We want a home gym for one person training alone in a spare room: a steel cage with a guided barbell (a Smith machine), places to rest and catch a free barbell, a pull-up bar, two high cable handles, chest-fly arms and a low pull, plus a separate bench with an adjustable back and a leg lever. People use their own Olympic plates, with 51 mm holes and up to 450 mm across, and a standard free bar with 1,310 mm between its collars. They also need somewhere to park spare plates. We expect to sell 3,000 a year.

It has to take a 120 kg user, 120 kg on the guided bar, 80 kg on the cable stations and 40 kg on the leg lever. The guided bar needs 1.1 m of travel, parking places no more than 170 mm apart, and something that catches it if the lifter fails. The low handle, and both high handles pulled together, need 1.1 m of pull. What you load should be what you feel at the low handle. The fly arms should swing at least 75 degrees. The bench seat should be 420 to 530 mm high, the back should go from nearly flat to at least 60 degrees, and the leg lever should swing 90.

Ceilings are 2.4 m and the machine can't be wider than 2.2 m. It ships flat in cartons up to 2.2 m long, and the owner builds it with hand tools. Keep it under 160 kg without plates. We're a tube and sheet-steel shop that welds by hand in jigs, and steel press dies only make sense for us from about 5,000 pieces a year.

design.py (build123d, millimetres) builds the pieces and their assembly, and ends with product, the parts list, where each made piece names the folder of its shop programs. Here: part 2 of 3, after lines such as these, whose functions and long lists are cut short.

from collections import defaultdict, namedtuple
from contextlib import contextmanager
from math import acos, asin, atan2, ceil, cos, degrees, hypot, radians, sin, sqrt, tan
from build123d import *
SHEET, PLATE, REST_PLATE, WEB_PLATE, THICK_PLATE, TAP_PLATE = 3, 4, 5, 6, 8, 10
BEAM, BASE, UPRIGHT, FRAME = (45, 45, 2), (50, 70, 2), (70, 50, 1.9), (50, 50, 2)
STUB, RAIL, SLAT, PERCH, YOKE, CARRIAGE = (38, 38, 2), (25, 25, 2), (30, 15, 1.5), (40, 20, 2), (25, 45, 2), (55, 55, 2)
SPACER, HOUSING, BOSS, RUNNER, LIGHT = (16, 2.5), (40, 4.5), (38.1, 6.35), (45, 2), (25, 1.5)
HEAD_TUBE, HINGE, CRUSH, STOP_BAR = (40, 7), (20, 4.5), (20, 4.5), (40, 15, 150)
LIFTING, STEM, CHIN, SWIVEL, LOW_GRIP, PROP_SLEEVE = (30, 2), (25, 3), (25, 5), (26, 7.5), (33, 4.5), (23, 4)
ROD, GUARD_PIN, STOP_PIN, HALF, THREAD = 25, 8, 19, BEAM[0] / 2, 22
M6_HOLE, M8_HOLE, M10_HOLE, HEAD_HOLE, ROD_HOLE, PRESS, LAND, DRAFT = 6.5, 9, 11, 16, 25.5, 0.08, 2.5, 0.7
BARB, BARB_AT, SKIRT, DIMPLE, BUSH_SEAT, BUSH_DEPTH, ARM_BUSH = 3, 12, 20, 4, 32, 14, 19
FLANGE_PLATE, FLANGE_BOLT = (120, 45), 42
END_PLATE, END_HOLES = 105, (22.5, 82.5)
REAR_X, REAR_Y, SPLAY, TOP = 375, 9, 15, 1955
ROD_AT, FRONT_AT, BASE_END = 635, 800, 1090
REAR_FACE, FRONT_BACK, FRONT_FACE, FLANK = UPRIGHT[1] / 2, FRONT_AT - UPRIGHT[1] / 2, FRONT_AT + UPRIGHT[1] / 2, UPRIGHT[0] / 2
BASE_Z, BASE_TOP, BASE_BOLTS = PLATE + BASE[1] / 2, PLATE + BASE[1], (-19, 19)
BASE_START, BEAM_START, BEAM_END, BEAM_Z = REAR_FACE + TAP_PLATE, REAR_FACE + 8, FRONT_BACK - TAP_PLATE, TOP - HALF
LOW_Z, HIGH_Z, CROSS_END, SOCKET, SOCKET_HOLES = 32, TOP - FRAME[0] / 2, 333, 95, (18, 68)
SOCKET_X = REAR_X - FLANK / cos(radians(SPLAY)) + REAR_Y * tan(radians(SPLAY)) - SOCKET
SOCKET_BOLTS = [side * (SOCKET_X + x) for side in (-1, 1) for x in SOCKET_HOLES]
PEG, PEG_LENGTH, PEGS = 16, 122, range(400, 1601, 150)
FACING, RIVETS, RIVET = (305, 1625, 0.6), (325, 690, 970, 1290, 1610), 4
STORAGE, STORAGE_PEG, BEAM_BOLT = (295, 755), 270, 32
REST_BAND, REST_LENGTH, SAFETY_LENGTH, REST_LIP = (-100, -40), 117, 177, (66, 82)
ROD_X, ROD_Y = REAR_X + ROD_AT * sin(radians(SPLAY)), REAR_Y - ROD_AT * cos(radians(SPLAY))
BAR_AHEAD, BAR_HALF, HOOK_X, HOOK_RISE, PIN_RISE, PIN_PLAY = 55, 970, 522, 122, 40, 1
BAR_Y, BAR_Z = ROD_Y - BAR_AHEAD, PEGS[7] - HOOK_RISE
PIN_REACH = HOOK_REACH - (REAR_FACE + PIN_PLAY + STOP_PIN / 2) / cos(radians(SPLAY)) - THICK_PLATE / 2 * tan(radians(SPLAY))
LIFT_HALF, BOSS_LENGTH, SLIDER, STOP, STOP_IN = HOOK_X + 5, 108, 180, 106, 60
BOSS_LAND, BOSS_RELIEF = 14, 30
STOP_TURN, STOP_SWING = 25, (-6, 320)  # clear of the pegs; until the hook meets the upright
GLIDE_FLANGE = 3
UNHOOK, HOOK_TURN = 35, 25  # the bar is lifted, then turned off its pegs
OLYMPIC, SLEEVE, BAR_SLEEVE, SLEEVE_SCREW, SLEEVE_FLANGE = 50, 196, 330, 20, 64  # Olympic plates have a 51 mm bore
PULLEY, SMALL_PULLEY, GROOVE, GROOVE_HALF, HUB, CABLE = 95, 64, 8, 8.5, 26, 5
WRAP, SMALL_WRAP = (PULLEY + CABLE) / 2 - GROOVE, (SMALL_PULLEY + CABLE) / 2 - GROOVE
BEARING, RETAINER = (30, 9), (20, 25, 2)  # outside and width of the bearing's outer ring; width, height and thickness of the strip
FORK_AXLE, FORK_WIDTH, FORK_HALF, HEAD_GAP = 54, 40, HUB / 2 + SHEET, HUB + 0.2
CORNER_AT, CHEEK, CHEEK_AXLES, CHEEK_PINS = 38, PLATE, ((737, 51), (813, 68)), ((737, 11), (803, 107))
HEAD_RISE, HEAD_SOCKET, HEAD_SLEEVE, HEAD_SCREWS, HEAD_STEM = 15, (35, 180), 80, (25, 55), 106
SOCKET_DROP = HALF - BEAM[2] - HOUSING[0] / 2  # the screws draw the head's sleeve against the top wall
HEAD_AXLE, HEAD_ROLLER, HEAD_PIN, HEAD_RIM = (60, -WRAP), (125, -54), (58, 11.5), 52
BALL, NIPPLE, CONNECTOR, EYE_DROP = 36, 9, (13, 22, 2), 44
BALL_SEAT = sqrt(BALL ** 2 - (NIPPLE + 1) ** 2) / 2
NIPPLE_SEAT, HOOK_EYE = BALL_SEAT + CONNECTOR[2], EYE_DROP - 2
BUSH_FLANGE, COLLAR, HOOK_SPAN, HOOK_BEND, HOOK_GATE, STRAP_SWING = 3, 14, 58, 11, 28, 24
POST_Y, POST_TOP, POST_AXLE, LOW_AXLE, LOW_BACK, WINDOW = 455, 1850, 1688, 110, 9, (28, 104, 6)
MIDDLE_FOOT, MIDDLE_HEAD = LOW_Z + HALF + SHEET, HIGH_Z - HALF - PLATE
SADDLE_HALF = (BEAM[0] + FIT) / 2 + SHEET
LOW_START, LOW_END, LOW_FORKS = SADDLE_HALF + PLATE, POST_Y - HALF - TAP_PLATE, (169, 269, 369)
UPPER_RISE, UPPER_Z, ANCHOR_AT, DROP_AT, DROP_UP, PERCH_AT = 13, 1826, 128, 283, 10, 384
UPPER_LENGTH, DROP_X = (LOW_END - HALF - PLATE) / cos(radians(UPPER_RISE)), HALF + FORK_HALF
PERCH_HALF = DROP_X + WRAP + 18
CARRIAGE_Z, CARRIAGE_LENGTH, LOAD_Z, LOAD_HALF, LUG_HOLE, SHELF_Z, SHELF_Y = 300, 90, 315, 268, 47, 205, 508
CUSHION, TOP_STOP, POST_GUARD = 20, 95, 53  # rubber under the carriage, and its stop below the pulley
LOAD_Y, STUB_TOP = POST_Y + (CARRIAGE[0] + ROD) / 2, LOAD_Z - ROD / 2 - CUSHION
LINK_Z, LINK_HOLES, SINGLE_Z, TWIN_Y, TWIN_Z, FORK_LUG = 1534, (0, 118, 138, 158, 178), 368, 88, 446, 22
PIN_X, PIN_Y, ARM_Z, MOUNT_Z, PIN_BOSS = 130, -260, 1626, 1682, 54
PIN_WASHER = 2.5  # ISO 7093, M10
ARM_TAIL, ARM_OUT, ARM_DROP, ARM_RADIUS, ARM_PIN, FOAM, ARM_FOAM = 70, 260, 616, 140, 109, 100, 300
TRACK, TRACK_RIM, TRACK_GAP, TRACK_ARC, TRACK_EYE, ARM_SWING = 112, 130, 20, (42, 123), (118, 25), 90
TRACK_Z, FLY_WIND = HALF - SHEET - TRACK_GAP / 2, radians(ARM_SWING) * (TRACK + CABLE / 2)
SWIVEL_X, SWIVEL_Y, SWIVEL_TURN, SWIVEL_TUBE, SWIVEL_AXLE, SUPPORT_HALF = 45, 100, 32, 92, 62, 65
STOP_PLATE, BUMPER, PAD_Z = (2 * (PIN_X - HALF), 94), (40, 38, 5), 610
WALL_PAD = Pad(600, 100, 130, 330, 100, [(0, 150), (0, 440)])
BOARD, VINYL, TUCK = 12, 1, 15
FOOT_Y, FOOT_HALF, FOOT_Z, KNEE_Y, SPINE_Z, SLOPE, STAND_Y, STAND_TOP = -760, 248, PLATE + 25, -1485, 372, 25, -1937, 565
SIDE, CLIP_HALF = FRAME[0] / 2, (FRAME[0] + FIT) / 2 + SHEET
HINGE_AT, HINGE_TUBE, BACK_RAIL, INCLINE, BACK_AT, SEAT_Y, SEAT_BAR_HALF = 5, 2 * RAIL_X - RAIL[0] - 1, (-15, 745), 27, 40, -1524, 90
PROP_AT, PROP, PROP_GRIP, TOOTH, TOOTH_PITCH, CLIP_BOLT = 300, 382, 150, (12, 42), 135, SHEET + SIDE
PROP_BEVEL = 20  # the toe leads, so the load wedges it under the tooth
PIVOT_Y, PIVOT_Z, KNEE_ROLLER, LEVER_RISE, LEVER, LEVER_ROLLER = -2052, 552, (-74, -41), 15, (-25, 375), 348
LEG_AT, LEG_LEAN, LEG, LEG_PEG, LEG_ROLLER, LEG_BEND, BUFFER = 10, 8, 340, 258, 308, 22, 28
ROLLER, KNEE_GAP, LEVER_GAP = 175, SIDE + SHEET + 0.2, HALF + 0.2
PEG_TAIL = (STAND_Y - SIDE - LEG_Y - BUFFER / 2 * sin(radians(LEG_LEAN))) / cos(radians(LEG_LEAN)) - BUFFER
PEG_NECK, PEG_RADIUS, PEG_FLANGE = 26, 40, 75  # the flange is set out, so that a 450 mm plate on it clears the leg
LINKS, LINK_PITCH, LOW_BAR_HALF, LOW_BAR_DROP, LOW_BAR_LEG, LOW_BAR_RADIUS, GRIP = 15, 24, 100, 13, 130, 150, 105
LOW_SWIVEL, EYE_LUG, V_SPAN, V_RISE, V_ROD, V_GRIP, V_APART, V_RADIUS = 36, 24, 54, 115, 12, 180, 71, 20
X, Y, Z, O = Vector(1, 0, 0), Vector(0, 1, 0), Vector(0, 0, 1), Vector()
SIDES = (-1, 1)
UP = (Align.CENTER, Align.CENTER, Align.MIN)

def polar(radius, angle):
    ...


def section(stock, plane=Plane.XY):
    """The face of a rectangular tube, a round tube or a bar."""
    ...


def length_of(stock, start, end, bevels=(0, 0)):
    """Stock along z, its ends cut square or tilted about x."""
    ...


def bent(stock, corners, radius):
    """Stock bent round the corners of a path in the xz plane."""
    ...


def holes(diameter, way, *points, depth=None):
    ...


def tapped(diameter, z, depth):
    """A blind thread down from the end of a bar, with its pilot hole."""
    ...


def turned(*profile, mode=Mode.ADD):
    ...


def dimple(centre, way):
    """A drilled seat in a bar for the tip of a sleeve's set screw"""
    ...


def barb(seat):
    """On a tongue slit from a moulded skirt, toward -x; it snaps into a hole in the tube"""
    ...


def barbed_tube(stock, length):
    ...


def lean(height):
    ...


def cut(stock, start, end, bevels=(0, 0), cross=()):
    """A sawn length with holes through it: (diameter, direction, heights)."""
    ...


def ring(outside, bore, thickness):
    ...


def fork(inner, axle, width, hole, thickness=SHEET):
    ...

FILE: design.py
def make_lever_leg():
    return cut(BEAM, -LEG, 0, (0, -LEVER_RISE - LEG_LEAN), [(ROD_HOLE, X, [-LEG_ROLLER]), (ROD_HOLE, Y, [-LEG_PEG]), (M10_HOLE, X, [-LEG_PEG])])


def peg_path():
    tangent = PEG_RADIUS * tan(radians(LEG_BEND / 2))
    corner = Vector(0, -PEG_NECK - tangent)
    return [(0, PEG_TAIL), (corner.X, corner.Y), tuple(corner + polar(tangent + PEG_FLANGE + PLATE + SLEEVE, LEG_BEND - 90))[:2]]


def make_leg_peg():
    with BuildPart() as piece:
        bent(ROD, peg_path(), PEG_RADIUS)
        tapped(8, PEG_TAIL, 16)
        holes(M10_HOLE, Y, O)
        (x, z), way = peg_path()[-1], polar(SLEEVE_SCREW, LEG_BEND - 90)
        dimple(Vector(x - way.X, 0, z - way.Y), Y)
    return piece.part


def make_roller_tube(gap):
    return barbed_tube(LIGHT, 2 * (gap + ROLLER))


def make_roller():
    with BuildPart() as piece:
        Cylinder(FOAM / 2, ROLLER, align=UP)
        fillet(piece.edges().filter_by(GeomType.CIRCLE), 10)
        Hole((ROD - 1) / 2)
    return piece.part


def make_roller_cap():
    seat = (LIGHT[0] + PRESS) / 2 - LIGHT[1]
    with BuildPart() as piece:
        turned((0, 2.5), (18, 2.5), (21, 4.5), (29, 4.5), (33, 2), (33, 0), (seat, 0), (seat, -LAND),
               (seat - lean(SKIRT), -SKIRT), (seat - 2, -SKIRT), (seat - 2 - lean(SKIRT), 0), (0, 0))
        barb(seat)
    return piece.part


# ---------------------------------------------------------------- attachments
def low_bar_path():
    leg = polar(LOW_BAR_LEG, -LOW_BAR_DROP)
    return [(-LOW_BAR_HALF - leg.X, leg.Y), (-LOW_BAR_HALF, 0), (LOW_BAR_HALF, 0), (LOW_BAR_HALF + leg.X, leg.Y)]


def make_low_bar():
    with BuildPart() as piece:
        bent(LIGHT, low_bar_path(), LOW_BAR_RADIUS)
    return piece.part


def make_low_grip():
    return cut(LOW_GRIP, -GRIP, 0)


def v_path():
    short = Vector(V_SPAN, -V_RISE).normalized() * 6
    return [(-V_SPAN + short.X, -short.Y), (0, V_RISE), (V_SPAN - short.X, -short.Y)]


def make_v_rod():
    with BuildPart() as piece:
        bent(V_ROD, v_path(), V_RADIUS)
    return piece.part


def make_v_grip():
    with BuildPart() as piece:
        length_of(LIGHT, -V_GRIP / 2, V_GRIP / 2)
        holes(V_ROD, X, *[(ROD / 2, 0, side * V_APART) for side in SIDES], depth=8)
    return piece.part


def make_v_bridge():
    return cut(V_ROD, -V_APART + V_ROD / 2, V_APART - V_ROD / 2)


# ---------------------------------------------------------------- bought parts
BUTTON_LENGTH = 100  # longer bolts are cap screws


def make_bolt(d, length):
    with BuildPart() as piece:
        button = [(0.875, 0), (0.875, 0.1), (0.7, 0.35), (0.38, 0.55), (0, 0.55)]
        head = button if length <= BUTTON_LENGTH else [(0.8, 0), (0.8, 0.9), (0.7, 1), (0, 1)]
        turned((0, -length), (d / 2, -length), (d / 2, 0), *[(r * d, z * d) for r, z in head])
        with BuildSketch(Plane.XY.offset((head[-1][1] - 0.35) * d)):
            RegularPolygon(0.3 * d, 6, major_radius=False)
        extrude(amount=d, mode=Mode.SUBTRACT)
    return piece.part


NUTS, WASHERS = {8: (13, 6.8, 9.2), 10: (16, 8.4, 11.4)}, {8: (16, 8.4, 1.6), 10: (20, 10.5, 2)}


def make_nut(d):
    flats, body, height = NUTS[d]
    with BuildPart() as piece:
        with BuildSketch():
            RegularPolygon(flats / 2, 6, major_radius=False)
        extrude(amount=body)
        Cylinder(flats / 2 - 0.5, height, align=UP)
        Hole(d / 2)
    return piece.part


def make_washer(d):
    outside, bore, thickness = WASHERS[d]
    return cut((outside, (outside - bore) / 2), 0, thickness)


def make_pin_washer():
    return cut((30, 9.75), 0, PIN_WASHER)


def make_set_screw(length):
    with BuildPart() as piece:
        turned((0, 0), (3, 0), (3, 1 - length), (2, -length), (0, -length))
        with BuildSketch():
            RegularPolygon(1.5, 6, major_radius=False)
        extrude(amount=-3, mode=Mode.SUBTRACT)
    return piece.part


def make_rivet():
    with BuildPart() as piece:
        grip = FACING[2] + UPRIGHT[2]
        turned((0, 1.4), (2.5, 1.2), (4, 0), (2, 0), (2, -grip), (3, -grip), (2.5, -5), (0, -5))
    return piece.part


def make_t_nut():
    with BuildPart() as piece:
        turned((4, 1.5), (11, 1.5), (11, 0), (5, 0), (5, -11), (4, -11))
    return piece.part


def make_plug(stock):
    """Its rim stands on the tube's end, z = 0."""
    with BuildPart() as piece:
        with BuildSketch() as rim:
            add(Face(section(stock).face().outer_wire()))
        extrude(amount=3)
        extrude(offset(rim.sketch, PRESS / 2 - stock[-1], mode=Mode.PRIVATE), -8)
    return piece.part


def make_inner_ring():
    return ring(15, 10, HUB)


def make_outer_ring():
    return ring(BEARING[0], 15.1, BEARING[1])


def make_cable_eye():
    """The cable leaves along y."""
    with BuildPart() as piece:
        Cylinder(10, 4)
        with Locations((0, 17, 0)):
            Box(8, 18, 4)
        Hole(5.25)
    return piece.part


def make_ball_stop():
    """Only a bumper; it slips over the nipple, and the cable leaves along z."""
    with BuildPart() as piece:
        Sphere(BALL / 2)
        Hole((NIPPLE + 1) / 2)
    return piece.part


def make_cable_nipple():
    """Swaged on by the cable's maker; it passes through the head's stem"""
    return cut((NIPPLE, (NIPPLE - CABLE) / 2), -NIPPLE_SEAT - NIPPLE, -NIPPLE_SEAT)


def make_cable_connector():
    """A U with a keyhole: the nipple goes in through a bolt hole and the cable slides up the slot."""
    with BuildPart() as piece:
        add(fork(CONNECTOR[0], EYE_DROP - BALL_SEAT, CONNECTOR[1], 10.5, CONNECTOR[2]))
        with Locations((-CABLE / 2, 0, 0)):
            Box(CONNECTOR[1], CABLE + 0.5, EYE_DROP - BALL_SEAT, align=(Align.MIN, Align.CENTER, Align.MIN), mode=Mode.SUBTRACT)
    return piece.part


def loop(plane, length, width, wire):
    """A closed wire link about the plane's origin, along its x."""
    with BuildSketch(plane) as middle:
        SlotOverall(length, width)
    path = middle.sketch.face().outer_wire()
    sweep(section(wire, Plane(path @ 0, z_dir=path % 0)), path)


def make_snap_hook():
    """Hangs by the middle of a 6 mm wire that runs along x through the origin; its gate is toward y."""
    with BuildPart() as piece:
        loop(Plane((0, 0, -HOOK_SPAN / 2), x_dir=Z, z_dir=X), HOOK_SPAN + 12, 2 * HOOK_BEND, 5.9)
        with Locations((0, HOOK_BEND, -HOOK_SPAN / 2)):
            Box(8, 8, HOOK_GATE, mode=Mode.SUBTRACT)
    return piece.part


def make_snap_gate():
    with BuildPart() as piece:
        with Locations((0, HOOK_BEND, -HOOK_SPAN / 2)):
            Cylinder(3.2, HOOK_GATE)
    return piece.part


def make_chain():
    with BuildPart() as piece:
        for k in range(LINKS):
            loop(Plane((0, 0, -(k + 0.5) * LINK_PITCH), x_dir=Z, z_dir=(Y, X)[k % 2]), LINK_PITCH + 4, 14, 4.4)
    return piece.part


RING, STRAP = 22, 36
STRAP_RINGS = [Pos(0, 0, -RING), *[Pos(0, -2, z) * Rot(32, 0, 0) * Pos(0, 0, RING) for z in (-105, -155, -205)]]


def make_strap_ring():
    with BuildPart() as piece:
        Torus(RING, 2.5, rotation=(90, 0, 0))
    return piece.part

def make_strap_handle():
    apex, grip, half = -215, -330, 66
    with BuildPart() as piece:
        with Locations((0, 0, (apex - 30) / 2)):
            Box(STRAP, 9, -apex - 30)
        with Locations(*STRAP_RINGS):
            Torus(RING, 2.5, rotation=(90, 0, 0), mode=Mode.SUBTRACT)
        with BuildSketch(Plane.YZ):
            Polygon((0, apex + 5), (-half - 3, grip + 8), (-half - 3, grip - 10), (-half, grip - 10), (-half, grip + 7), (0, apex), (half, grip + 7), (half, grip - 10), (half + 3, grip - 10), (half + 3, grip + 8))
        extrude(amount=STRAP / 2, both=True)
        with Locations((0, 0, grip - 4)):
            Cylinder(16, 2 * half - 6, rotation=(90, 0, 0))
            Cylinder(8, 2 * half + 2, rotation=(90, 0, 0))
    return piece.part

def make_spring_collar():
    r = OLYMPIC / 2
    with BuildPart() as piece:
        turned((r, 0), (r + 3, 0), *[(r + 4.5 - 1.5 * (k % 2), 2 + 2 * k) for k in range(6)], (r, 12))
        for side in SIDES:
            with Locations(Pos(0, 0, 6 + 3 * side) * Rot(0, 0, 22 * side) * Pos(r + 1, 0, 0) * Rot(0, 90, 0)):
                Cylinder(2, 35, align=UP)
                with Locations((0, 0, 52)):
                    Box(6, 12, 42)
    return piece.part


def make_buffer():
    with BuildPart() as piece:
        turned((0, -12), (4, -12), (4, 0), (BUFFER / 2, 0), (BUFFER / 2, BUFFER), (0, BUFFER))
    return piece.part


def make_ankle_cuff():
    with BuildPart() as piece:
        with BuildSketch(Plane.XZ):
            Polygon((45, 0), (50, 0), (50, 22), (52, 22), (52, 54), (50, 54), (50, 76), (45, 76))
        revolve(axis=Axis.Z, revolution_arc=265)
        with BuildSketch(Plane.XY.offset(22)):  # the loose end of its strap
            with BuildLine():
                ThreePointArc(polar(50, 262), polar(72, 248), polar(88, 215))
            trace(line_width=2)
        extrude(amount=32)
        with Locations(Rot(0, 0, 200) * Pos(53, 0, 38) * Rot(0, 90, 0)):
            Torus(20, 2.5)
    return piece.part


def make_triceps_rope():
    bend, leg = 90, 78
    with BuildPart() as piece:
        with BuildLine() as path:
            Line((-leg, bend), (0, bend))
            ThreePointArc((0, bend), (bend, 0), (0, -bend))
            Line((0, -bend), (-leg, -bend))
        sweep(section(30, Plane((-leg, bend), z_dir=X)), path.line)
        with Locations((-leg, bend), (-leg, -bend)):
            Sphere(24)
    return piece.part


# ---------------------------------------------------------------- putting it together
Scope = namedtuple("Scope", "place body steps")
Wheel = namedtuple("Wheel", "body centre axle radius spin")
scopes, places, bodies = [Scope(Pos(), "frame", [])], defaultdict(list), defaultdict(list, frame=[])
joins, joints, stops, groups, beside = [], [], [], [], []
BOLT_LENGTHS = (25, 30, 35, 45, 50, 55, 60, 65, 70, 75, 90, 130, 150, 160)


def at(origin, z=Z, x=None):
    return Location(Plane(Vector(origin), x_dir=x, z_dir=z))


def forward(origin=O):
    """A piece's z points to the front, its y up."""
    return at(origin, -Y, X)


def point(p):
    return (scopes[-1].place * Pos(Vector(p))).position


def heading(v):
    return point(v) - point(O)


def step(copies, move):
    """Move: from the place outward, as one vector or several; or the words of the step."""
    if isinstance(move, Vector):
        move = {"from": heading(move).normalized(), "travel": move.length}
    elif isinstance(move, list):
        move = {"path": [heading(v) for v in move]}
    scopes[-1].steps.append({"put": copies, **(move or {})})


@contextmanager
def unit(place=Pos(), move=None, body=None, aside=False):
    """Pieces in coordinates of their own; with a move, they are built aside and put in as one."""
    outer, aside = scopes[-1], aside or move is not None
    scopes.append(Scope(outer.place * place, body or outer.body, [] if aside else outer.steps))
    yield
    inner = scopes.pop()
    if aside:
        groups.append(name := f"unit {len(groups) + 1}")
        outer.steps.append({"group": name, "steps": inner.steps})
        step(["@" + name], move)


def copy(name, place, body=None, **joined):
    places[name].append(scopes[-1].place * place)
    name = f"{name}-{len(places[name])}"
    bodies[body or scopes[-1].body].append(name)
    joins.extend([name, other, kind] for kind, others in joined.items() for other in ([others] if isinstance(others, str) else others))
    return name


def put(name, place=Pos(), move=None, **joined):
    step([name := copy(name, place, **joined)], move)
    return name


def joint(name, kind, origin, axis, **words):
    joints.append({"name": name, "type": kind, "on": scopes[-1].body, "moves": name, "at": point(origin), "axis": heading(axis), **words})
    return name


def stop(name, value, *between):
    stops.append({"joint": name, "at": value, "between": between})


def screw(d, length, head, way):
    """Without a nut it goes in with thread lock."""
    return put(f"Bolt M{d}x{length}", at(head, -way), -way * (length + 5))


def bolt(d, head, way, grip):
    """With washer and locknut; on pivots and cross pins the nut is only run up to touch."""
    washer = WASHERS[d][2]
    length = next(n for n in BOLT_LENGTHS if n >= grip + washer + NUTS[d][2] + 1)
    name, seat, out = screw(d, length, head, way), Vector(head) + way * grip, way * (length - grip + 3)
    put(f"Washer M{d}", at(seat, way), out)
    put(f"Locknut M{d}", at(seat + way * washer, way), out)
    return name


def pushed(name, place, into, travel=45):
    """Pressed in against its own z."""
    return put(name, place, place.z_axis.direction * travel, press=into)


def plugged(tube, size, start, end):
    """Both ends of a tube that lies along z."""
    for way, z in zip(SIDES, (start, end)):
        pushed(f"Plug {size}", at(z * Z, way * Z, X), tube)


def snapped(name, place, tube):
    put(name, place, place.z_axis.direction * 30, press=tube, snap=tube)


def set_screw(length, centre, way, sunk=0):
    put(f"Set screw M6x{length}", at(Vector(centre) + way * (ROD / 2 - sunk + length), way), way * (length + 3))


def pulley(centre, axle, move, name="Pulley"):
    spin = joint(f"pulley {len(places['Bearing outer ring']) + 1}", "hinge", centre, axle)
    with unit(at(centre, axle), move, aside=True):
        step([race := copy("Bearing outer ring", Pos(), spin), copy("Bearing inner ring", Pos())], None)
        put(name, Pos(), 30 * Z, body=spin, overmould=race)
    return Wheel(scopes[-1].body, point(centre), heading(axle), WRAP if name == "Pulley" else SMALL_WRAP, spin)


def axle_bolt(centre, way, near, far, *retainers):
    """Through the faces at near and far from the centre; a retainer under the head, and one under the nut."""
    ends = [Vector(centre) - way * near, Vector(centre) + way * far]
    for k, (out, towards) in enumerate(zip((-way, way), retainers)):
        ends[k] += out * RETAINER[2]
        put("Retainer", at(ends[k], -out, towards), out * 30)
    bolt(10, ends[0], way, (ends[1] - ends[0]).length)


def forked_pulley(place, *retainers):
    """In the fork that stands at this place."""
    centre, axle = (place * Pos(0, 0, FORK_AXLE)).position, place.x_axis.direction
    wheel = pulley(centre, axle, place.z_axis.direction * 80)
    axle_bolt(centre, axle, FORK_HALF, FORK_HALF, *retainers)
    return wheel


def bushed_pulley(centre, way, move, name="Pulley", bush="Axle bush", half=HALF, strap=None):
    wheel = pulley(centre, way, move, name)
    for side in SIDES:
        put(bush, at(Vector(centre) + side * half * way, side * way), side * 20 * way)
    if strap:
        put(strap, at(Vector(centre) + (half + 2 + PLATE / 2) * way, way, Y), 20 * way)
    axle_bolt(centre, way, half + 2, half + 2 + PLATE * bool(strap))
    return wheel


def olympic(place, name="Peg sleeve", length=SLEEVE, handles=90):
    """A flanged sleeve along z, with its set screw and spring collar."""
    with unit(place):
        with unit(move=(length + 20) * Z):
            sleeve, seat = put(name), (PLATE + length - SLEEVE_SCREW) * Z
            put("Sleeve ring", Pos(seat), -30 * X)  # the set screw clamps it to the bar, so no plastic bears the screw's thrust
            other = put(name, Rot(0, 0, 180), -30 * X, weld=sleeve)  # hot-plate welded
        set_screw(16, seat, X, DIMPLE)
        put("Spring collar", Pos(0, 0, 14) * Rot(0, 0, handles), (length + 10) * Z, clamp=[sleeve, other])


def snap_hook(place, body=None):
    """The hook, and the move that clips an eye into either end: round the bend and out past the gate."""
    with unit(place):
        step([hook := copy("Snap hook", Pos(), body), gate := copy("Snap gate", Pos(), body)], None)
        middle, across, out, along = point(-HOOK_SPAN / 2 * Z), heading(X), heading(Y), heading(Z)
    run = HOOK_SPAN / 2 + 6 - HOOK_BEND
    return hook, lambda end, skew=0: {"turn": {"at": middle + along * end * run, "axis": across, "angle": -end * (90 - skew)},
                                      "path": [along * -end * run, out * 40], "aside": {gate: out * -15}}


def cable_end(place):
    """Goes over the snap hook that lies there, which then hangs on its bolt; gives the ball, and where the cable ends."""
    half = CONNECTOR[0] / 2 + CONNECTOR[2]
    with unit(place):
        step([ball := copy("Ball stop", Pos()), copy("Cable nipple", Pos()), copy("Cable connector", at(-BALL_SEAT * Z, -Z, X))], 30 * Z)
        screw(10, 30, (-half, 0, -EYE_DROP), X)
        put("Locknut M10", at((half, 0, -EYE_DROP), X), 16 * X)
        return ball, point(-NIPPLE_SEAT * Z)


def upholstered(name, pad, place, stock):
    with unit(place):
        with unit(move=30 * Z):
            board = put(f"{name} board")
            for x, y in pad.screws:
                pushed("T-nut", Pos(x, y, BOARD), board, 15)
            put(f"{name} foam", Pos(), 20 * Z, glue=board)
            put(f"{name} cover", Pos(), {"in_place": "wound"}, glue=board)  # stretched round the pad
        for x, y in pad.screws:
            put("Bolt M8x16", at((x, y, -stock[2]), -Z), -(stock[1] + 20) * Z)


SIDE_FRAME = {side: Pos(side * REAR_X, REAR_Y) * Rot(0, 0, side * SPLAY) for side in SIDES}
HAND = {-1: "Left", 1: "Right"}
wheels, ends = {}, {}


def rear_upright(side, move):
    with unit(move=move, aside=True):
        with unit(SIDE_FRAME[side]):
            post = put("Rear upright", at(O, Z, side * X))
            for z in BASE_BOLTS:
                put("Crush sleeve 50", at((0, 0, BASE_Z + z), Y), 55 * Y, weld=post)
            put("Upright foot", Pos(0, -10, PLATE / 2), -10 * Z, weld=post)
            put("Beam fork", forward((0, -REAR_FACE, BEAM_Z)), -10 * Y, weld=post)
        for z in (LOW_Z, HIGH_Z):
            put("Socket", at((side * SOCKET_X, 0, z), side * X, -side * Z), -side * 20 * X, weld=post)
        with unit(SIDE_FRAME[side]):
            put("Upright lid", at((0, 0, TOP + PLATE / 2), side * Z, side * X), 10 * Z, weld=post)


def back_frame():
    rear_upright(-1, None)
    put("Bottom crossbeam", at(LOW_Z * Z, X, -Z), 100 * X)
    with unit(move=60 * Z):
        post = put("Middle upright", Rot(0, 0, 180))
        put("Saddle", at((0, 0, MIDDLE_FOOT), -Z, Y), -10 * Z, weld=post)
        put("Flange plate", Pos(0, 0, MIDDLE_HEAD + PLATE / 2), 10 * Z, weld=post)
    put("Top crossbeam", at(HIGH_Z * Z, X, -Z), 100 * X)
    rear_upright(1, 100 * X)
    for z in (LOW_Z, HIGH_Z):
        for x in SOCKET_BOLTS:  # they draw the socket's walls half a millimetre in, onto the beam
            bolt(10, (x, -SIDE, z), Y, FRAME[0])
    wheels["low"] = bushed_pulley((0, LOW_BACK, LOW_AXLE), X, -100 * Y)
    upholstered("Wall pad", WALL_PAD, forward((0, -HALF, PAD_Z)), BEAM)


def base_and_upright(side):
    with unit(move=-30 * Y):
        base = put("Base tube", forward((0, 0, BASE_Z)))
        put("Base end", forward((0, -REAR_FACE - TAP_PLATE / 2, BASE_Z)), 10 * Y, weld=base)
        for z in BASE_BOLTS:
            put("Base spacer", at((0, -FRONT_AT, BASE_Z + z), X), 70 * X, weld=base)
        pushed("Pivot bush", Pos(0, -ROD_AT, BASE_TOP), base)
        pushed("Base cap", forward((0, -BASE_END, BASE_Z)), base)
    for z in BASE_BOLTS:
        screw(10, 60, (0, REAR_FACE, BASE_Z + z), -Y)
    with unit(Pos(0, -FRONT_AT), 90 * Z):
        post = put("Front upright")
        for z in PEGS:
            put("Peg", at((side * FLANK, 0, z), -side * X), -side * 80 * X, weld=post)
        facing = put("Facing", forward((0, -REAR_FACE - FACING[2] / 2, FACING[0])), -10 * Y)
        pushed("Plug 70x50", Pos(0, 0, TOP), post)
        for z in RIVETS:
            put("Rivet", forward((0, -REAR_FACE - FACING[2], z)), -10 * Y, stake=[post, facing])
    for z in BASE_BOLTS:
        bolt(10, (side * FLANK, -FRONT_AT, BASE_Z + z), -side * X, UPRIGHT[0])


def glides(tube, length, z):
    for end in SIDES:
        snapped("Glide", at((0, 0, z + end * length / 2), end * Z, -Y), tube)


def guided_bar():
    stop_z, slider_half, stop_half = PEGS[3] - 3, SLIDER / 2 + GLIDE_FLANGE, STOP / 2 + GLIDE_FLANGE
    lowest, highest = BASE_TOP + BUSH_FLANGE + stop_half - stop_z, BAR_Z - slider_half - stop_half - stop_z
    down, up = lowest - highest, TOP - BEAM[1] - slider_half - BAR_Z
    lowered = {f"{HAND[side].lower()} stop.{move}": value for side in SIDES for move, value in (("turn", -side * STOP_TURN), ("slide", lowest))}
    joint("lift", "slide", (0, BAR_Y, BAR_Z), Z, range=[down, up], after={"lift": UNHOOK, "twist": HOOK_TURN, **lowered}, holds_by=["Bar hook-1", "Peg-8"])
    with unit(move=[75 * Z, 60 * Y, 100 * Z]):
        with unit(Pos(0, BAR_Y, BAR_Z), body="lift"):
            with unit(body=joint("twist", "hinge", O, -X, range=[0, HOOK_TURN], after={"lift": UNHOOK}, holds_by="hand")):
                tube = put("Lifting tube", at(O, X))
                for side in SIDES:
                    hook = put("Bar hook", at((side * HOOK_X, 0, 0), -X, -Y), side * 20 * X, weld=tube)
                    put("Hook pin", at((side * (HOOK_X + THICK_PLATE / 2), -PIN_REACH, PIN_RISE), side * polar(1, side * SPLAY), side * Z), side * 20 * X, weld=hook)
            for side in SIDES:
                with unit(Pos(side * ROD_X, BAR_AHEAD), side * 30 * X):
                    tube = put("Slider tube")
                    web = put("Slider plate", at((side * (RUNNER[0] + WEB_PLATE) / 2, -BAR_AHEAD, 0), -X, -Y), side * 10 * X, weld=tube)
                    put("Slider boss", at((side * (LIFT_HALF + 0.5 - ROD_X), -BAR_AHEAD, 0), side * X, -Y), side * 80 * X, weld=web)
                    glides(tube, SLIDER, 0)
            put("Weight bar", at(O, X, Z), 1700 * X)
            for side in SIDES:
                set_screw(6, (side * (LIFT_HALF + 0.5 + BOSS_LAND / 2), 0, 0), -Y)  # on the axis that the bar rocks about
        for side in SIDES:
            with unit(SIDE_FRAME[side] * Pos(0, -ROD_AT)):
                put("Guide rod", Pos(), 1500 * Z)
                name = f"{HAND[side].lower()} stop"
                joint(name, "turn-slide", (0, 0, stop_z), Z, range={"slide": [lowest, highest], "turn": sorted(-side * turn for turn in STOP_SWING)},
                      after={f"{name}.slide": UNHOOK, f"{name}.turn": -side * STOP_TURN}, holds_by=[f"{HAND[side]} stop hook-1", f"Peg-{4 + len(PEGS) * (side > 0)}"])
                with unit(move=-920 * Z, body=name):
                    tube = put("Stop tube", Pos(0, 0, stop_z))
                    put(f"{HAND[side]} stop hook", at((0, 0, PEGS[3]), -X, -Y), -10 * Y, weld=tube)
                    glides(tube, STOP, stop_z)
    stop("twist", HOOK_TURN, "Bar hook-1", "Slider tube-1")
    stop("lift", down, "Glide-1", "Glide-6")
    stop("lift", up, "Glide-2", "Top beam-1")


HEAD = Pos(0, -CHEEK_AXLES[1][0], TOP + CHEEK_AXLES[1][1]) * Rot(-HEAD_RISE, 0, 0) * Pos(0, -HEAD_SOCKET[1], SMALL_WRAP)


def top_beam(side):
    bolt(8, (side * BASE[0] / 2, -ROD_AT, BASE_Z), -side * X, BASE[0])
    with unit(move=120 * Z):
        beam = put("Top beam", forward((0, 0, BEAM_Z)))
        put("End plate", at((0, -BEAM_END - TAP_PLATE / 2, TOP), Y, X), -10 * Y, weld=beam)
        cheeks = [put("Cheek", at((k * (HALF + CHEEK / 2), 0, TOP), -X, -Y), k * 10 * X, weld=beam) for k in SIDES]
        put("Head socket", HEAD * forward(-SOCKET_DROP * Z), 60 * Z, weld=cheeks)
        for ahead, z in CHEEK_PINS:
            put("Guard pin", at((0, -ahead, TOP + z), X), 55 * X, weld=cheeks)
    screw(10, 20, (0, -ROD_AT, TOP), -Z)
    bolt(10, (side * SADDLE_HALF, -REAR_FACE - BEAM_BOLT, BEAM_Z), -side * X, 2 * SADDLE_HALF)
    put(f"{HAND[side]} chin bracket", forward((0, -FRONT_FACE - PLATE / 2, TOP)), -20 * Y)
    for z in END_HOLES:
        screw(10, 65, (0, -FRONT_FACE - PLATE, TOP - z), Y)
    for k, move in ((1, [-25 * Y - 28 * Z, -100 * Y]), (0, 80 * (Y + Z))):
        ahead, z = CHEEK_AXLES[k]
        wheels["small", k, side] = bushed_pulley((0, -ahead, TOP + z), side * X, move, "Small pulley", "Cheek bush", HALF + CHEEK)  # nuts outside, clear of the bar's hooks
    centre = (-side * WRAP, -CORNER_AT, TOP + PLATE + HUB / 2)
    wheels["corner", side] = pulley(centre, Z, 30 * Z)
    axle_bolt(centre, -Z, HUB / 2, HUB / 2 + PLATE, side * X + Y)


def crossover_head(side):
    hand = HAND[side].lower()
    head = joint(f"{hand} head", "hinge", O, Y, after={f"{hand} pull": 400}, holds_by="hand")
    with unit(move=-120 * Y):
        with unit(Pos(0, -0.5), body=head):
            stem = put("Head stem", forward())
            flange = put("Head flange", forward((0, -PLATE / 2, 0)), -10 * Y, weld=stem)
            plates = [put("Head plate", at((k * (HEAD_GAP + SHEET) / 2, 0, 0), -X, -Y), k * 20 * X, weld=flange) for k in SIDES]
            put("Head pin", at((0, -HEAD_PIN[0], HEAD_PIN[1]), X), 40 * X, weld=plates)
            put("Head cover", at(O, Z, -Y), 20 * Z - 10 * Y, weld=plates)
        with unit(Pos(0, BUSH_FLANGE), 110 * Y):
            sleeve = put("Head sleeve", forward())
            pushed("Pivot bush", forward(), sleeve)
            pushed("Pivot bush", at((0, HEAD_SLEEVE, 0), Y), sleeve)
        with unit(Pos(0, HEAD_SLEEVE + 2 * BUSH_FLANGE + 0.3 + COLLAR / 2), body=head):
            put("Collar", at(O, Y, Z), 20 * Y)
            set_screw(6, O, Z)
    for y in HEAD_SCREWS:
        screw(6, 8, (0, BUSH_FLANGE + y, HALF - SOCKET_DROP), -Z)
    with unit(Pos(0, -0.5), body=head):
        axle, roller = [Vector(0, -ahead, z) for ahead, z in (HEAD_AXLE, HEAD_ROLLER)]
        half = HEAD_GAP / 2 + SHEET
        wheels["head", side] = pulley(axle, X, -110 * Z)
        axle_bolt(axle, -side * X, half, half)
        put("Cable roller", at(roller, X), -40 * Z)
        bolt(8, roller + side * half * X, -side * X, 2 * half)
        drop = sqrt((HEAD_RIM + sqrt(BALL ** 2 - HEAD_GAP ** 2) / 2) ** 2 - WRAP ** 2)
        with unit(Pos(axle) * Rot(HEAD_RISE, 0, 0) * Pos(0, -WRAP, -drop)):
            # One handle comes down to the floor; both together end where the carriage meets its stop
            with unit(move=-60 * Z, body=joint(f"{hand} pull", "cord", drop * Z, -Z, range=[0, 1500])):
                strap, hanging = joint(f"{hand} strap", "hinge", -EYE_DROP * Z, X, slack=True), Pos(0, 0, -EYE_DROP) * Rot(-STRAP_SWING, 0, 0) * Pos(0, 0, EYE_DROP - HOOK_EYE)
                hook, clip = snap_hook(hanging, strap)
                ball, nipple = cable_end(Pos())
                rings = [copy("Strap ring", hanging * Pos(0, 0, -HOOK_SPAN - 0.5) * place, strap) for place in STRAP_RINGS]
                step([copy("Strap handle", hanging * Pos(0, 0, -HOOK_SPAN - 0.5), strap), *rings], clip(-1))
                joins.append([rings[0], hook, "linked"])
                ends["handle", side] = f"{hand} pull", nipple
                stop(f"{hand} pull", 0, ball, plates[0])


def rest(side, kind, length, z):
    """Hangs on a peg and leans on the upright's face; swung up, it slides off and goes on any other."""
    web = FRONT_FACE + FACING[2] + REST_PLATE
    name = joint(f"{HAND[side]} {kind}".lower(), "hinge", (0, -FRONT_AT, z), -X, range=[0, 85], holds_by="hand")
    swing = {"at": point((0, -FRONT_AT, z)), "axis": heading(-X), "angle": 75}
    with unit(Pos(0, -web, z), {"turn": swing, "from": heading(-side * X), "travel": 70}, name):
        bracket = put(f"{HAND[side]} rest bracket", at(O, Y, -X))
        stop(name, 0, bracket, f"Facing-{1 + (side > 0)}")
        with unit(Pos(0, 0, REST_BAND[0] + 25) * Rot(0, 0, -side * SPLAY)):
            tube = put(f"{kind} tube", at(O, -Y, side * Z), -20 * Y, weld=bracket)
            put("Rest lip", forward((0, -length - SHEET / 2, REST_LIP[1] / 2 - 25)), -10 * Y, weld=tube)
            put(f"{kind} rubber", at((0, 0, HALF + SHEET / 2), Z, -X), 10 * Z, glue=tube)


def side_fittings(side):
    rest(side, "Rest", REST_LENGTH, PEGS[6])
    rest(side, "Safety", SAFETY_LENGTH, PEGS[2])
    for z in STORAGE:
        put("Storage peg", at((-side * (FLANK - UPRIGHT[2]), 0, z), -side * X, -Z), side * 80 * X)
        screw(10, 20, (-side * FLANK, 0, z), side * X)
        olympic(at((side * (FLANK + 2), 0, z), side * X, -Z), handles=180)


def low_beam():
    with unit(move=30 * Y):
        beam = put("Low beam", at((0, 0, LOW_Z), Y, X))
        put("Flange plate", forward((0, LOW_START - PLATE / 2, LOW_Z)), -10 * Y, weld=beam)
        put("End plate", forward((0, LOW_END + TAP_PLATE / 2, LOW_Z - HALF)), 10 * Y, weld=beam)
        riser = put("Fork riser", at((0, LOW_FORKS[1], LOW_Z + HALF + PERCH[1] / 2), Y, X), 10 * Z, weld=beam)
        forks = [Pos(0, y, LOW_Z + HALF + PERCH[1] * (k == 1)) for k, y in enumerate(LOW_FORKS)]
        for place, under in zip(forks, (beam, riser, beam)):
            put("Pulley fork", place, 10 * Z, weld=under)
        for k, retainers in ((0, [-Y]), (2, [Y]), (1, [Y - Z / 4, -Y - Z / 4])):
            wheels["beam", k] = forked_pulley(forks[k], *retainers)
    put("Footplate", at((0, -SADDLE_HALF - SHEET / 2, 0), -Y, Z), -40 * Y)
    for side in SIDES:
        bolt(10, (side * FLANGE_BOLT, -SADDLE_HALF - SHEET, LOW_Z), Y, SADDLE_HALF + SHEET + LOW_START)

def upper_beam():
    slope = Pos(0, LOW_END, UPPER_Z) * Rot(-UPPER_RISE, 0, 0)
    with unit(move=60 * Y):
        beam = put("Upper beam", slope * forward())
        put("End plate", at((0, LOW_END + TAP_PLATE / 2, POST_TOP), Y, X), 10 * Y, weld=beam)
        put("Beam angle", at((0, 0, HIGH_Z + HALF), Z, Y), -10 * Y, weld=beam)
        with unit(slope):
            with unit(at((0, -PERCH_AT, HALF + PERCH[1] / 2), X, Y)):
                perch = put("Perch", Pos(), 10 * Y, weld=beam)
                for side in SIDES:
                    put("Crush sleeve 20", at(side * (DROP_X + WRAP) * Z, Y), 25 * Y, weld=perch)
                plugged(perch, "40x20", -PERCH_HALF, PERCH_HALF)
            for side in SIDES:
                put("Pulley fork", at((side * DROP_X, -DROP_AT, DROP_UP + FORK_AXLE), -Z, X), side * 10 * X, weld=beam)
    for side in SIDES:
        bolt(10, (side * FLANGE_BOLT, 0, HIGH_Z + HALF + PLATE), -Z, BEAM[1] + 2 * PLATE)
    with unit(slope):
        for side in SIDES:
            wheels["drop", side] = pulley((side * DROP_X, -DROP_AT, DROP_UP), X, -80 * Z)
        level = polar(1, UPPER_RISE).X * Y + polar(1, UPPER_RISE).Y * Z
        axle_bolt((0, -DROP_AT, DROP_UP), X, DROP_X + FORK_HALF, DROP_X + FORK_HALF, level, level)
        for side in SIDES:
            centre = (side * (DROP_X + WRAP), -PERCH_AT, HALF + PERCH[1] + HUB / 2)
            wheels["flat", side] = pulley(centre, Z, 30 * Z)
            axle_bolt(centre, -Z, HUB / 2, HUB / 2 + PERCH[1], -side * X - Y)
        put("Cable eye", at((0, -ANCHOR_AT, 0), X, -Y), -50 * Z)
        ends["anchor"] = "frame", point((0, -ANCHOR_AT, -26))
        bolt(10, (-HALF, -ANCHOR_AT, 0), X, BEAM[0])


def carriage_post():
    reach = POST_AXLE - TOP_STOP - CARRIAGE_Z - CARRIAGE_LENGTH / 2 - GLIDE_FLANGE
    with unit(Pos(0, POST_Y), 40 * Y):
        post = put("Post")
        put("Post foot", Pos(0, 0, PLATE / 2), -10 * Z, weld=post)
        shelf = put("Shelf", at((0, HALF, SHELF_Z), -Z, -X), 10 * Y, weld=post)
        stub = put("Shelf stub", Pos(0, SHELF_Y - POST_Y), 10 * Z, weld=shelf)
        lid = put("Stub lid", Pos(0, SHELF_Y - POST_Y, STUB_TOP - SHEET / 2), 10 * Z, weld=stub)
        bumper = pushed("Carriage bumper", Pos(0, SHELF_Y - POST_Y, STUB_TOP), lid)
        load = Vector(0, LOAD_Y - POST_Y, LOAD_Z)
        with unit(move=1650 * Z, body=joint("carriage", "slide", CARRIAGE_Z * Z, Z, range=[0, reach])):
            tube = put("Carriage tube", at(CARRIAGE_Z * Z, Z, -Y))
            bar = put("Carriage bar", at(load, X, Z), 10 * Y, weld=tube)
            put("Carriage lug", forward(load), 10 * Y + 10 * Z, weld=bar)
            for end in SIDES:
                snapped("Carriage liner", at((0, 0, CARRIAGE_Z + end * CARRIAGE_LENGTH / 2), end * Z, -X), tube)
            for side in SIDES:
                olympic(at(load + side * (LOAD_HALF - SLEEVE - PLATE) * X, side * X, Z), handles=150 * -side)
        with unit(Pos(load + LUG_HOLE * Z), body="carriage"):  # the nut is held beside the post, and the bolt is turned from behind
            put("Cable eye", forward(PLATE * Y), 10 * Y)
            put("Locknut M10", forward(-PLATE / 2 * Y), 40 * Z)
            screw(10, 20, (PLATE + 2) * Y, -Y)
            ends["carriage"] = "carriage", point(PLATE * Y + 26 * Z)
        wheels["post"] = bushed_pulley((0, 0, POST_AXLE), X, 90 * Y, strap="Carriage stop")
        bolt(8, (-HALF, 0, POST_AXLE + POST_GUARD), X, BEAM[0] + 2 + PLATE)  # keeps the cable on the pulley
        stop("carriage", 0, bar, bumper)
        stop("carriage", reach, "Carriage liner-2", "Carriage stop-1")
        pushed("Plug 45", Pos(0, 0, POST_TOP), post)
    for z, way in ((LOW_Z - HALF, Z), (POST_TOP, -Z)):
        put("Backing plate", at((0, POST_Y + HALF + SHEET / 2, z), -Y, way.Z * X), 10 * Y)
        for hole in END_HOLES:
            screw(10, 60, Vector(0, POST_Y + HALF + SHEET, z) + way * hole, -Y)
    return reach


def butterfly():
    boss_z = ARM_Z + HALF + 0.5 + BUSH_FLANGE + PIN_BOSS / 2
    with unit(move=-30 * Y):
        stem = put("Mount stem", forward(MOUNT_Z * Z))
        put("Mount flange", at((0, -HALF - THICK_PLATE / 2, MOUNT_Z), Y, Z), 10 * Y, weld=stem)
        yoke = put("Yoke", at((0, PIN_Y, MOUNT_Z), X, Y), -10 * Y, weld=stem)
        bosses = [put("Pin boss", Pos(side * PIN_X, PIN_Y, boss_z), side * 20 * X, weld=yoke) for side in SIDES]
        spacer = put("Stop spacer", at((0, PIN_Y - (YOKE[0] + STOP_BAR[1]) / 2, MOUNT_Z), X, Z), -10 * Y, weld=yoke)
        barrier = put("Stop plate", forward((0, PIN_Y - HALF - BUMPER[2] - WEB_PLATE / 2, MOUNT_Z + 11 - STOP_PLATE[1] / 2)), -10 * Y, weld=spacer)
        for side, boss in zip(SIDES, bosses):
            for end in SIDES:
                pushed("Arm bush", at((side * PIN_X, PIN_Y, boss_z + end * PIN_BOSS / 2), end * Z), boss)
    with unit(Pos(0, 0, MOUNT_Z), 30 * Y):
        stem = put("Support stem", at(O, Y, X))
        put("Flange plate", at((0, HALF + PLATE / 2, 0), Y, Z), -10 * Y, weld=stem)
        with unit(at(SWIVEL_Y * Y, X, Y)):
            plugged(put("Support bar", Pos(), 10 * X, weld=stem), 38, -SUPPORT_HALF, SUPPORT_HALF)
    for end in SIDES:
        bolt(10, (0, -HALF - THICK_PLATE, MOUNT_Z + end * FLANGE_BOLT), Y, THICK_PLATE + BEAM[0] + PLATE)
    for side in SIDES:
        hand, top = HAND[side].lower(), Vector(side * SWIVEL_X, SWIVEL_Y, MOUNT_Z - STUB[1] / 2 - 0.3)
        with unit(Pos(top) * Rot(0, 0, side * SWIVEL_TURN), side * 60 * X, joint(f"{hand} swivel", "hinge", top, Z, slack=True)):
            tube, z = put("Swivel tube"), ARM_Z + TRACK_Z - WRAP - top.Z
            for k in SIDES:
                put("Swivel ear", at((k * (HUB + SHEET) / 2, 3, z), X, Z), k * 10 * X, weld=tube)
            wheels["swivel", side] = forked_pulley(at((0, FORK_AXLE - SWIVEL_AXLE, z), -Y, -side * X), Z, -Z)
        bolt(10, top - (SWIVEL_TUBE + 0.3) * Z, Z, SWIVEL_TUBE + STUB[1] + 0.6)
        pin, mirrored = Vector(side * PIN_X, PIN_Y, ARM_Z), at(O, side * Z, side * X)
        name = joint(f"{hand} arm", "hinge", pin, -side * Z, range=[0, ARM_SWING])
        with unit(Pos(pin), body=name):
            with unit(move=-120 * Z):
                arm = put("Butterfly arm", at(O, Z, side * X))
                pivot = put("Arm pin", Pos(), 60 * Z, weld=arm)
                lower = put("Track plate", Pos(0, 0, TRACK_Z - (TRACK_GAP + SHEET) / 2) * mirrored, 10 * Y, weld=arm)
                track = put("Track", Pos(0, 0, TRACK_Z) * mirrored * Rot(0, 0, TRACK_ARC[0]), 10 * Z, weld=lower)
                put("Track plate", Pos(0, 0, TRACK_Z + (TRACK_GAP + SHEET) / 2) * mirrored, 10 * Z, weld=[arm, track])
                pushed("Plug 45", at(-side * ARM_TAIL * X, -side * X, Y), arm)
                bumper = put("Arm bumper", forward((side * (BUMPER[0] / 2 + 2 - ARM_TAIL), -HALF - BUMPER[2] / 2, 0)), -10 * Y, glue=arm)
                put("Arm foam", Pos(side * ARM_OUT, 0, -ARM_DROP - 8), -310 * Z, press=arm)
                eye = Pos(0, 0, TRACK_Z) * mirrored * Rot(0, 0, TRACK_EYE[1]) * Pos(TRACK_EYE[0], 0)
                put("Cable eye", eye, 40 * eye.x_axis.direction)
                for way in SIDES:
                    put("Eye spacer", at(eye.position, way * Z), 40 * eye.x_axis.direction)
                bolt(10, eye.position + (TRACK_GAP / 2 + SHEET) * Z, -Z, TRACK_GAP + 2 * SHEET)
            ends["arm", side] = name, point((eye * Pos(0, 26)).position)
            ends["track", side] = "frame", point((Pos(0, 0, TRACK_Z) * mirrored * Pos(polar(TRACK + 3, TRACK_ARC[0] + 4))).position)
            pushed("Lock ring", Pos(0, 0, ARM_PIN), pivot)
            put("Pin washer", Pos(0, 0, ARM_PIN), 10 * Z)
            screw(10, 20, (0, 0, ARM_PIN + PIN_WASHER), -Z)
        stop(name, 0, bumper, barrier)
        stop(name, ARM_SWING, arm, barrier)


def floating_pulleys():
    with unit(Pos(0, POST_Y - 2 * WRAP, LINK_Z), -120 * X, "link"):
        put("Floating plate", at(-(HUB + SHEET) / 2 * X, X, Y))
        for k, z in enumerate((0, -LINK_HOLES[-1])):
            wheels["link", k] = pulley(z * Z, X, 30 * X)
        put("Floating plate", at((HUB + SHEET) / 2 * X, X, Y), 10 * X)
        for z in (0, -LINK_HOLES[-1]):
            axle_bolt(z * Z, X, FORK_HALF, FORK_HALF, Y, -Y)
    with unit(Pos(0, LOW_FORKS[1] - WRAP, SINGLE_Z - FORK_AXLE), -120 * X, "single"):
        yoke = put("Pulley fork", at(O, Z, Y))
        put("Fork lug", at(PLATE * Y, Y, X), -10 * Z, weld=yoke)
        wheels["single"] = forked_pulley(at(O, Z, Y), X, -X)
        put("Cable eye", at(-FORK_LUG * Z, Y, X), -10 * Y)
        bolt(10, (0, -2, -FORK_LUG), Y, PLATE + 4)
        ends["single"] = "single", point(-(FORK_LUG + 26) * Z)
    with unit(Pos(0, TWIN_Y, TWIN_Z), -120 * X, "twin"):
        yoke = put("Pulley fork", at(O, Z, Y))
        put("Pulley fork", at(O, -Z, X), -10 * Z, weld=yoke)
        wheels["twin", 0], wheels["twin", 1] = forked_pulley(at(O, Z, Y), X, -X), forked_pulley(at(O, -Z, X), Y, -Y)


def low_bar(tilt):
    bar = put("Low bar", body=joint("low bar", "hinge", O, X, after={"low pull": 500}))
    with unit(Rot(tilt, 0, 0)):
        swivel = put("Low swivel", at(O, X), {"along": bar})
        put("Eye lug", Pos(0, HOUSING[0] / 2), 10 * Y, weld=swivel)
        for side in SIDES:
            put("Pivot bush", at(side * LOW_SWIVEL / 2 * X, side * X), {"along": bar}, press=swivel)
    with unit(body="low bar"):
        centres = [side * (LOW_SWIVEL / 2 + BUSH_FLANGE + 0.3 + COLLAR / 2) * X for side in SIDES]
        for centre in centres:
            put("Collar", at(centre, X, Z), {"along": bar})
        for side, centre in zip(SIDES, centres):
            set_screw(6, centre, Z)
            (x, z), leg = low_bar_path()[-1], polar(1, -LOW_BAR_DROP)
            end = at((side * x, 0, z), (side * leg.X, 0, leg.Y), Y)
            pushed("Low grip", end, bar, GRIP + 10)
            pushed("Plug round 25", end, bar)


def low_pull(reach):
    """The ball rests in the footplate's slot."""
    ball = Vector(0, -SADDLE_HALF - SHEET - 11.5, LOW_AXLE - WRAP)
    joint("low pull", "slide", ball, -Y * cos(radians(15)) + Z * sin(radians(15)), range=[0, reach], slack=True, after={"bench": 1500})
    string, chain_at = at(O, Y, X), HOOK_EYE + HOOK_SPAN + 2.8
    hook_at, arm = chain_at + LINKS * LINK_PITCH + 2.8, HOUSING[0] / 2 + EYE_LUG + HOOK_BEND + 4.5
    height = LOW_BAR_LEG * sin(radians(LOW_BAR_DROP)) + LOW_GRIP[0] / 2 * cos(radians(LOW_BAR_DROP)) - ball.Z
    tilt = degrees(asin(-height / arm))
    with unit(Pos(ball) * Rot(0, 0, -2), -30 * Y + 10 * Z, "low pull"):
        chain = joint("low chain", "hinge", -EYE_DROP * Y, X, slack=True)
        far, clip = snap_hook(string * Pos(0, 0, -hook_at), chain)
        with unit(Pos(0, HOOK_BEND - 6 - hook_at - HOOK_SPAN - polar(arm, tilt).X, height), clip(-1, tilt), chain):
            low_bar(tilt)
        with unit(move=clip(1)):
            near, clip = snap_hook(string * Pos(0, 0, -HOOK_EYE), chain)
            ends["low"] = "low pull", cable_end(string)[1]
            put("Chain", string * Pos(0, 0, -chain_at), clip(-1), body=chain, linked=[near, far])
        joins.append(["Eye lug-1", far, "linked"])


def floor_attachments():
    first = len(bodies["frame"])
    with unit(Pos(-373, -1012, ROD / 2), 50 * Z):
        apex = V_RISE - V_RADIUS * (hypot(V_SPAN, V_RISE) / V_SPAN - 1)
        bridge = put("V bridge", at(apex * Z, X))
        rods = [put("V rod", at(side * V_APART * X, Z, Y), side * 10 * X, weld=bridge) for side in SIDES]
        put("Eye lug", forward((apex + V_ROD / 2) * Z), 10 * Z, weld=bridge)
        legs = {side: Vector(0, -side * V_SPAN, V_RISE).normalized() for side in SIDES}
        grips = [put("V grip", at(side * V_SPAN * Y, X, legs[side]), -15 * legs[side], weld=rods) for side in SIDES]
        for side, grip in zip(SIDES, grips):
            for end in SIDES:
                pushed("Plug round 25", at((end * V_GRIP / 2, side * V_SPAN, 0), end * X), grip)
    put("Ankle cuff", Pos(-125, -995) * Rot(0, 0, 65), 50 * Z)
    put("Triceps rope", Pos(-26, -1296, 24) * Rot(0, 0, -9), 50 * Z)
    beside.extend(bodies["frame"][first:])


# The prop's toe stands on the spine, and its foot bears on a tooth.
TOE, HINGE_UP = Vector(PROP + RAIL[1] / 2 * tan(radians(PROP_BEVEL)), RAIL[1] / 2), HINGE[0] / 2
PROP_PIVOT = polar(PROP_AT, INCLINE + SLOPE) + Vector(HINGE_AT, HINGE_UP)


def prop_stance(pivot_height):
    """The prop's pitch on the spine, and how far the tooth's centre lies beyond its toe."""
    pitch = degrees(asin(pivot_height / TOE.length) - atan2(TOE.Y, TOE.X))
    return pitch, TOOTH[0] / 2 * tan(radians(45 + (pitch - PROP_BEVEL) / 2))


PROP_PITCH, TOE_GAP = prop_stance(PROP_PIVOT.Y)
TEETH = [PROP_PIVOT.X + sqrt(TOE.length ** 2 - PROP_PIVOT.Y ** 2) + TOE_GAP - k * TOOTH_PITCH for k in range(-1, 3)]


def seated(tooth):
    """How far the back has turned when the prop stands at this tooth."""
    gap = TOE_GAP
    for _ in range(10):
        run = tooth - gap - HINGE_AT
        span = hypot(run, HINGE_UP)
        back = acos((PROP_AT ** 2 + span ** 2 - TOE.length ** 2) / (2 * PROP_AT * span)) - atan2(HINGE_UP, run)
        gap = prop_stance(HINGE_UP + PROP_AT * sin(back))[1]
    return degrees(back) - INCLINE - SLOPE


def rollers(centre, name="Roller tube", gap=LEVER_GAP):
    tube = put(name, at(centre, X, Y), 260 * X)
    for side in SIDES:
        put("Roller", at(Vector(centre) + side * gap * X, side * X), side * (ROLLER + 10) * X, press=tube)
        snapped("Roller cap", at(Vector(centre) + side * (gap + ROLLER) * X, side * X, -Z), tube)
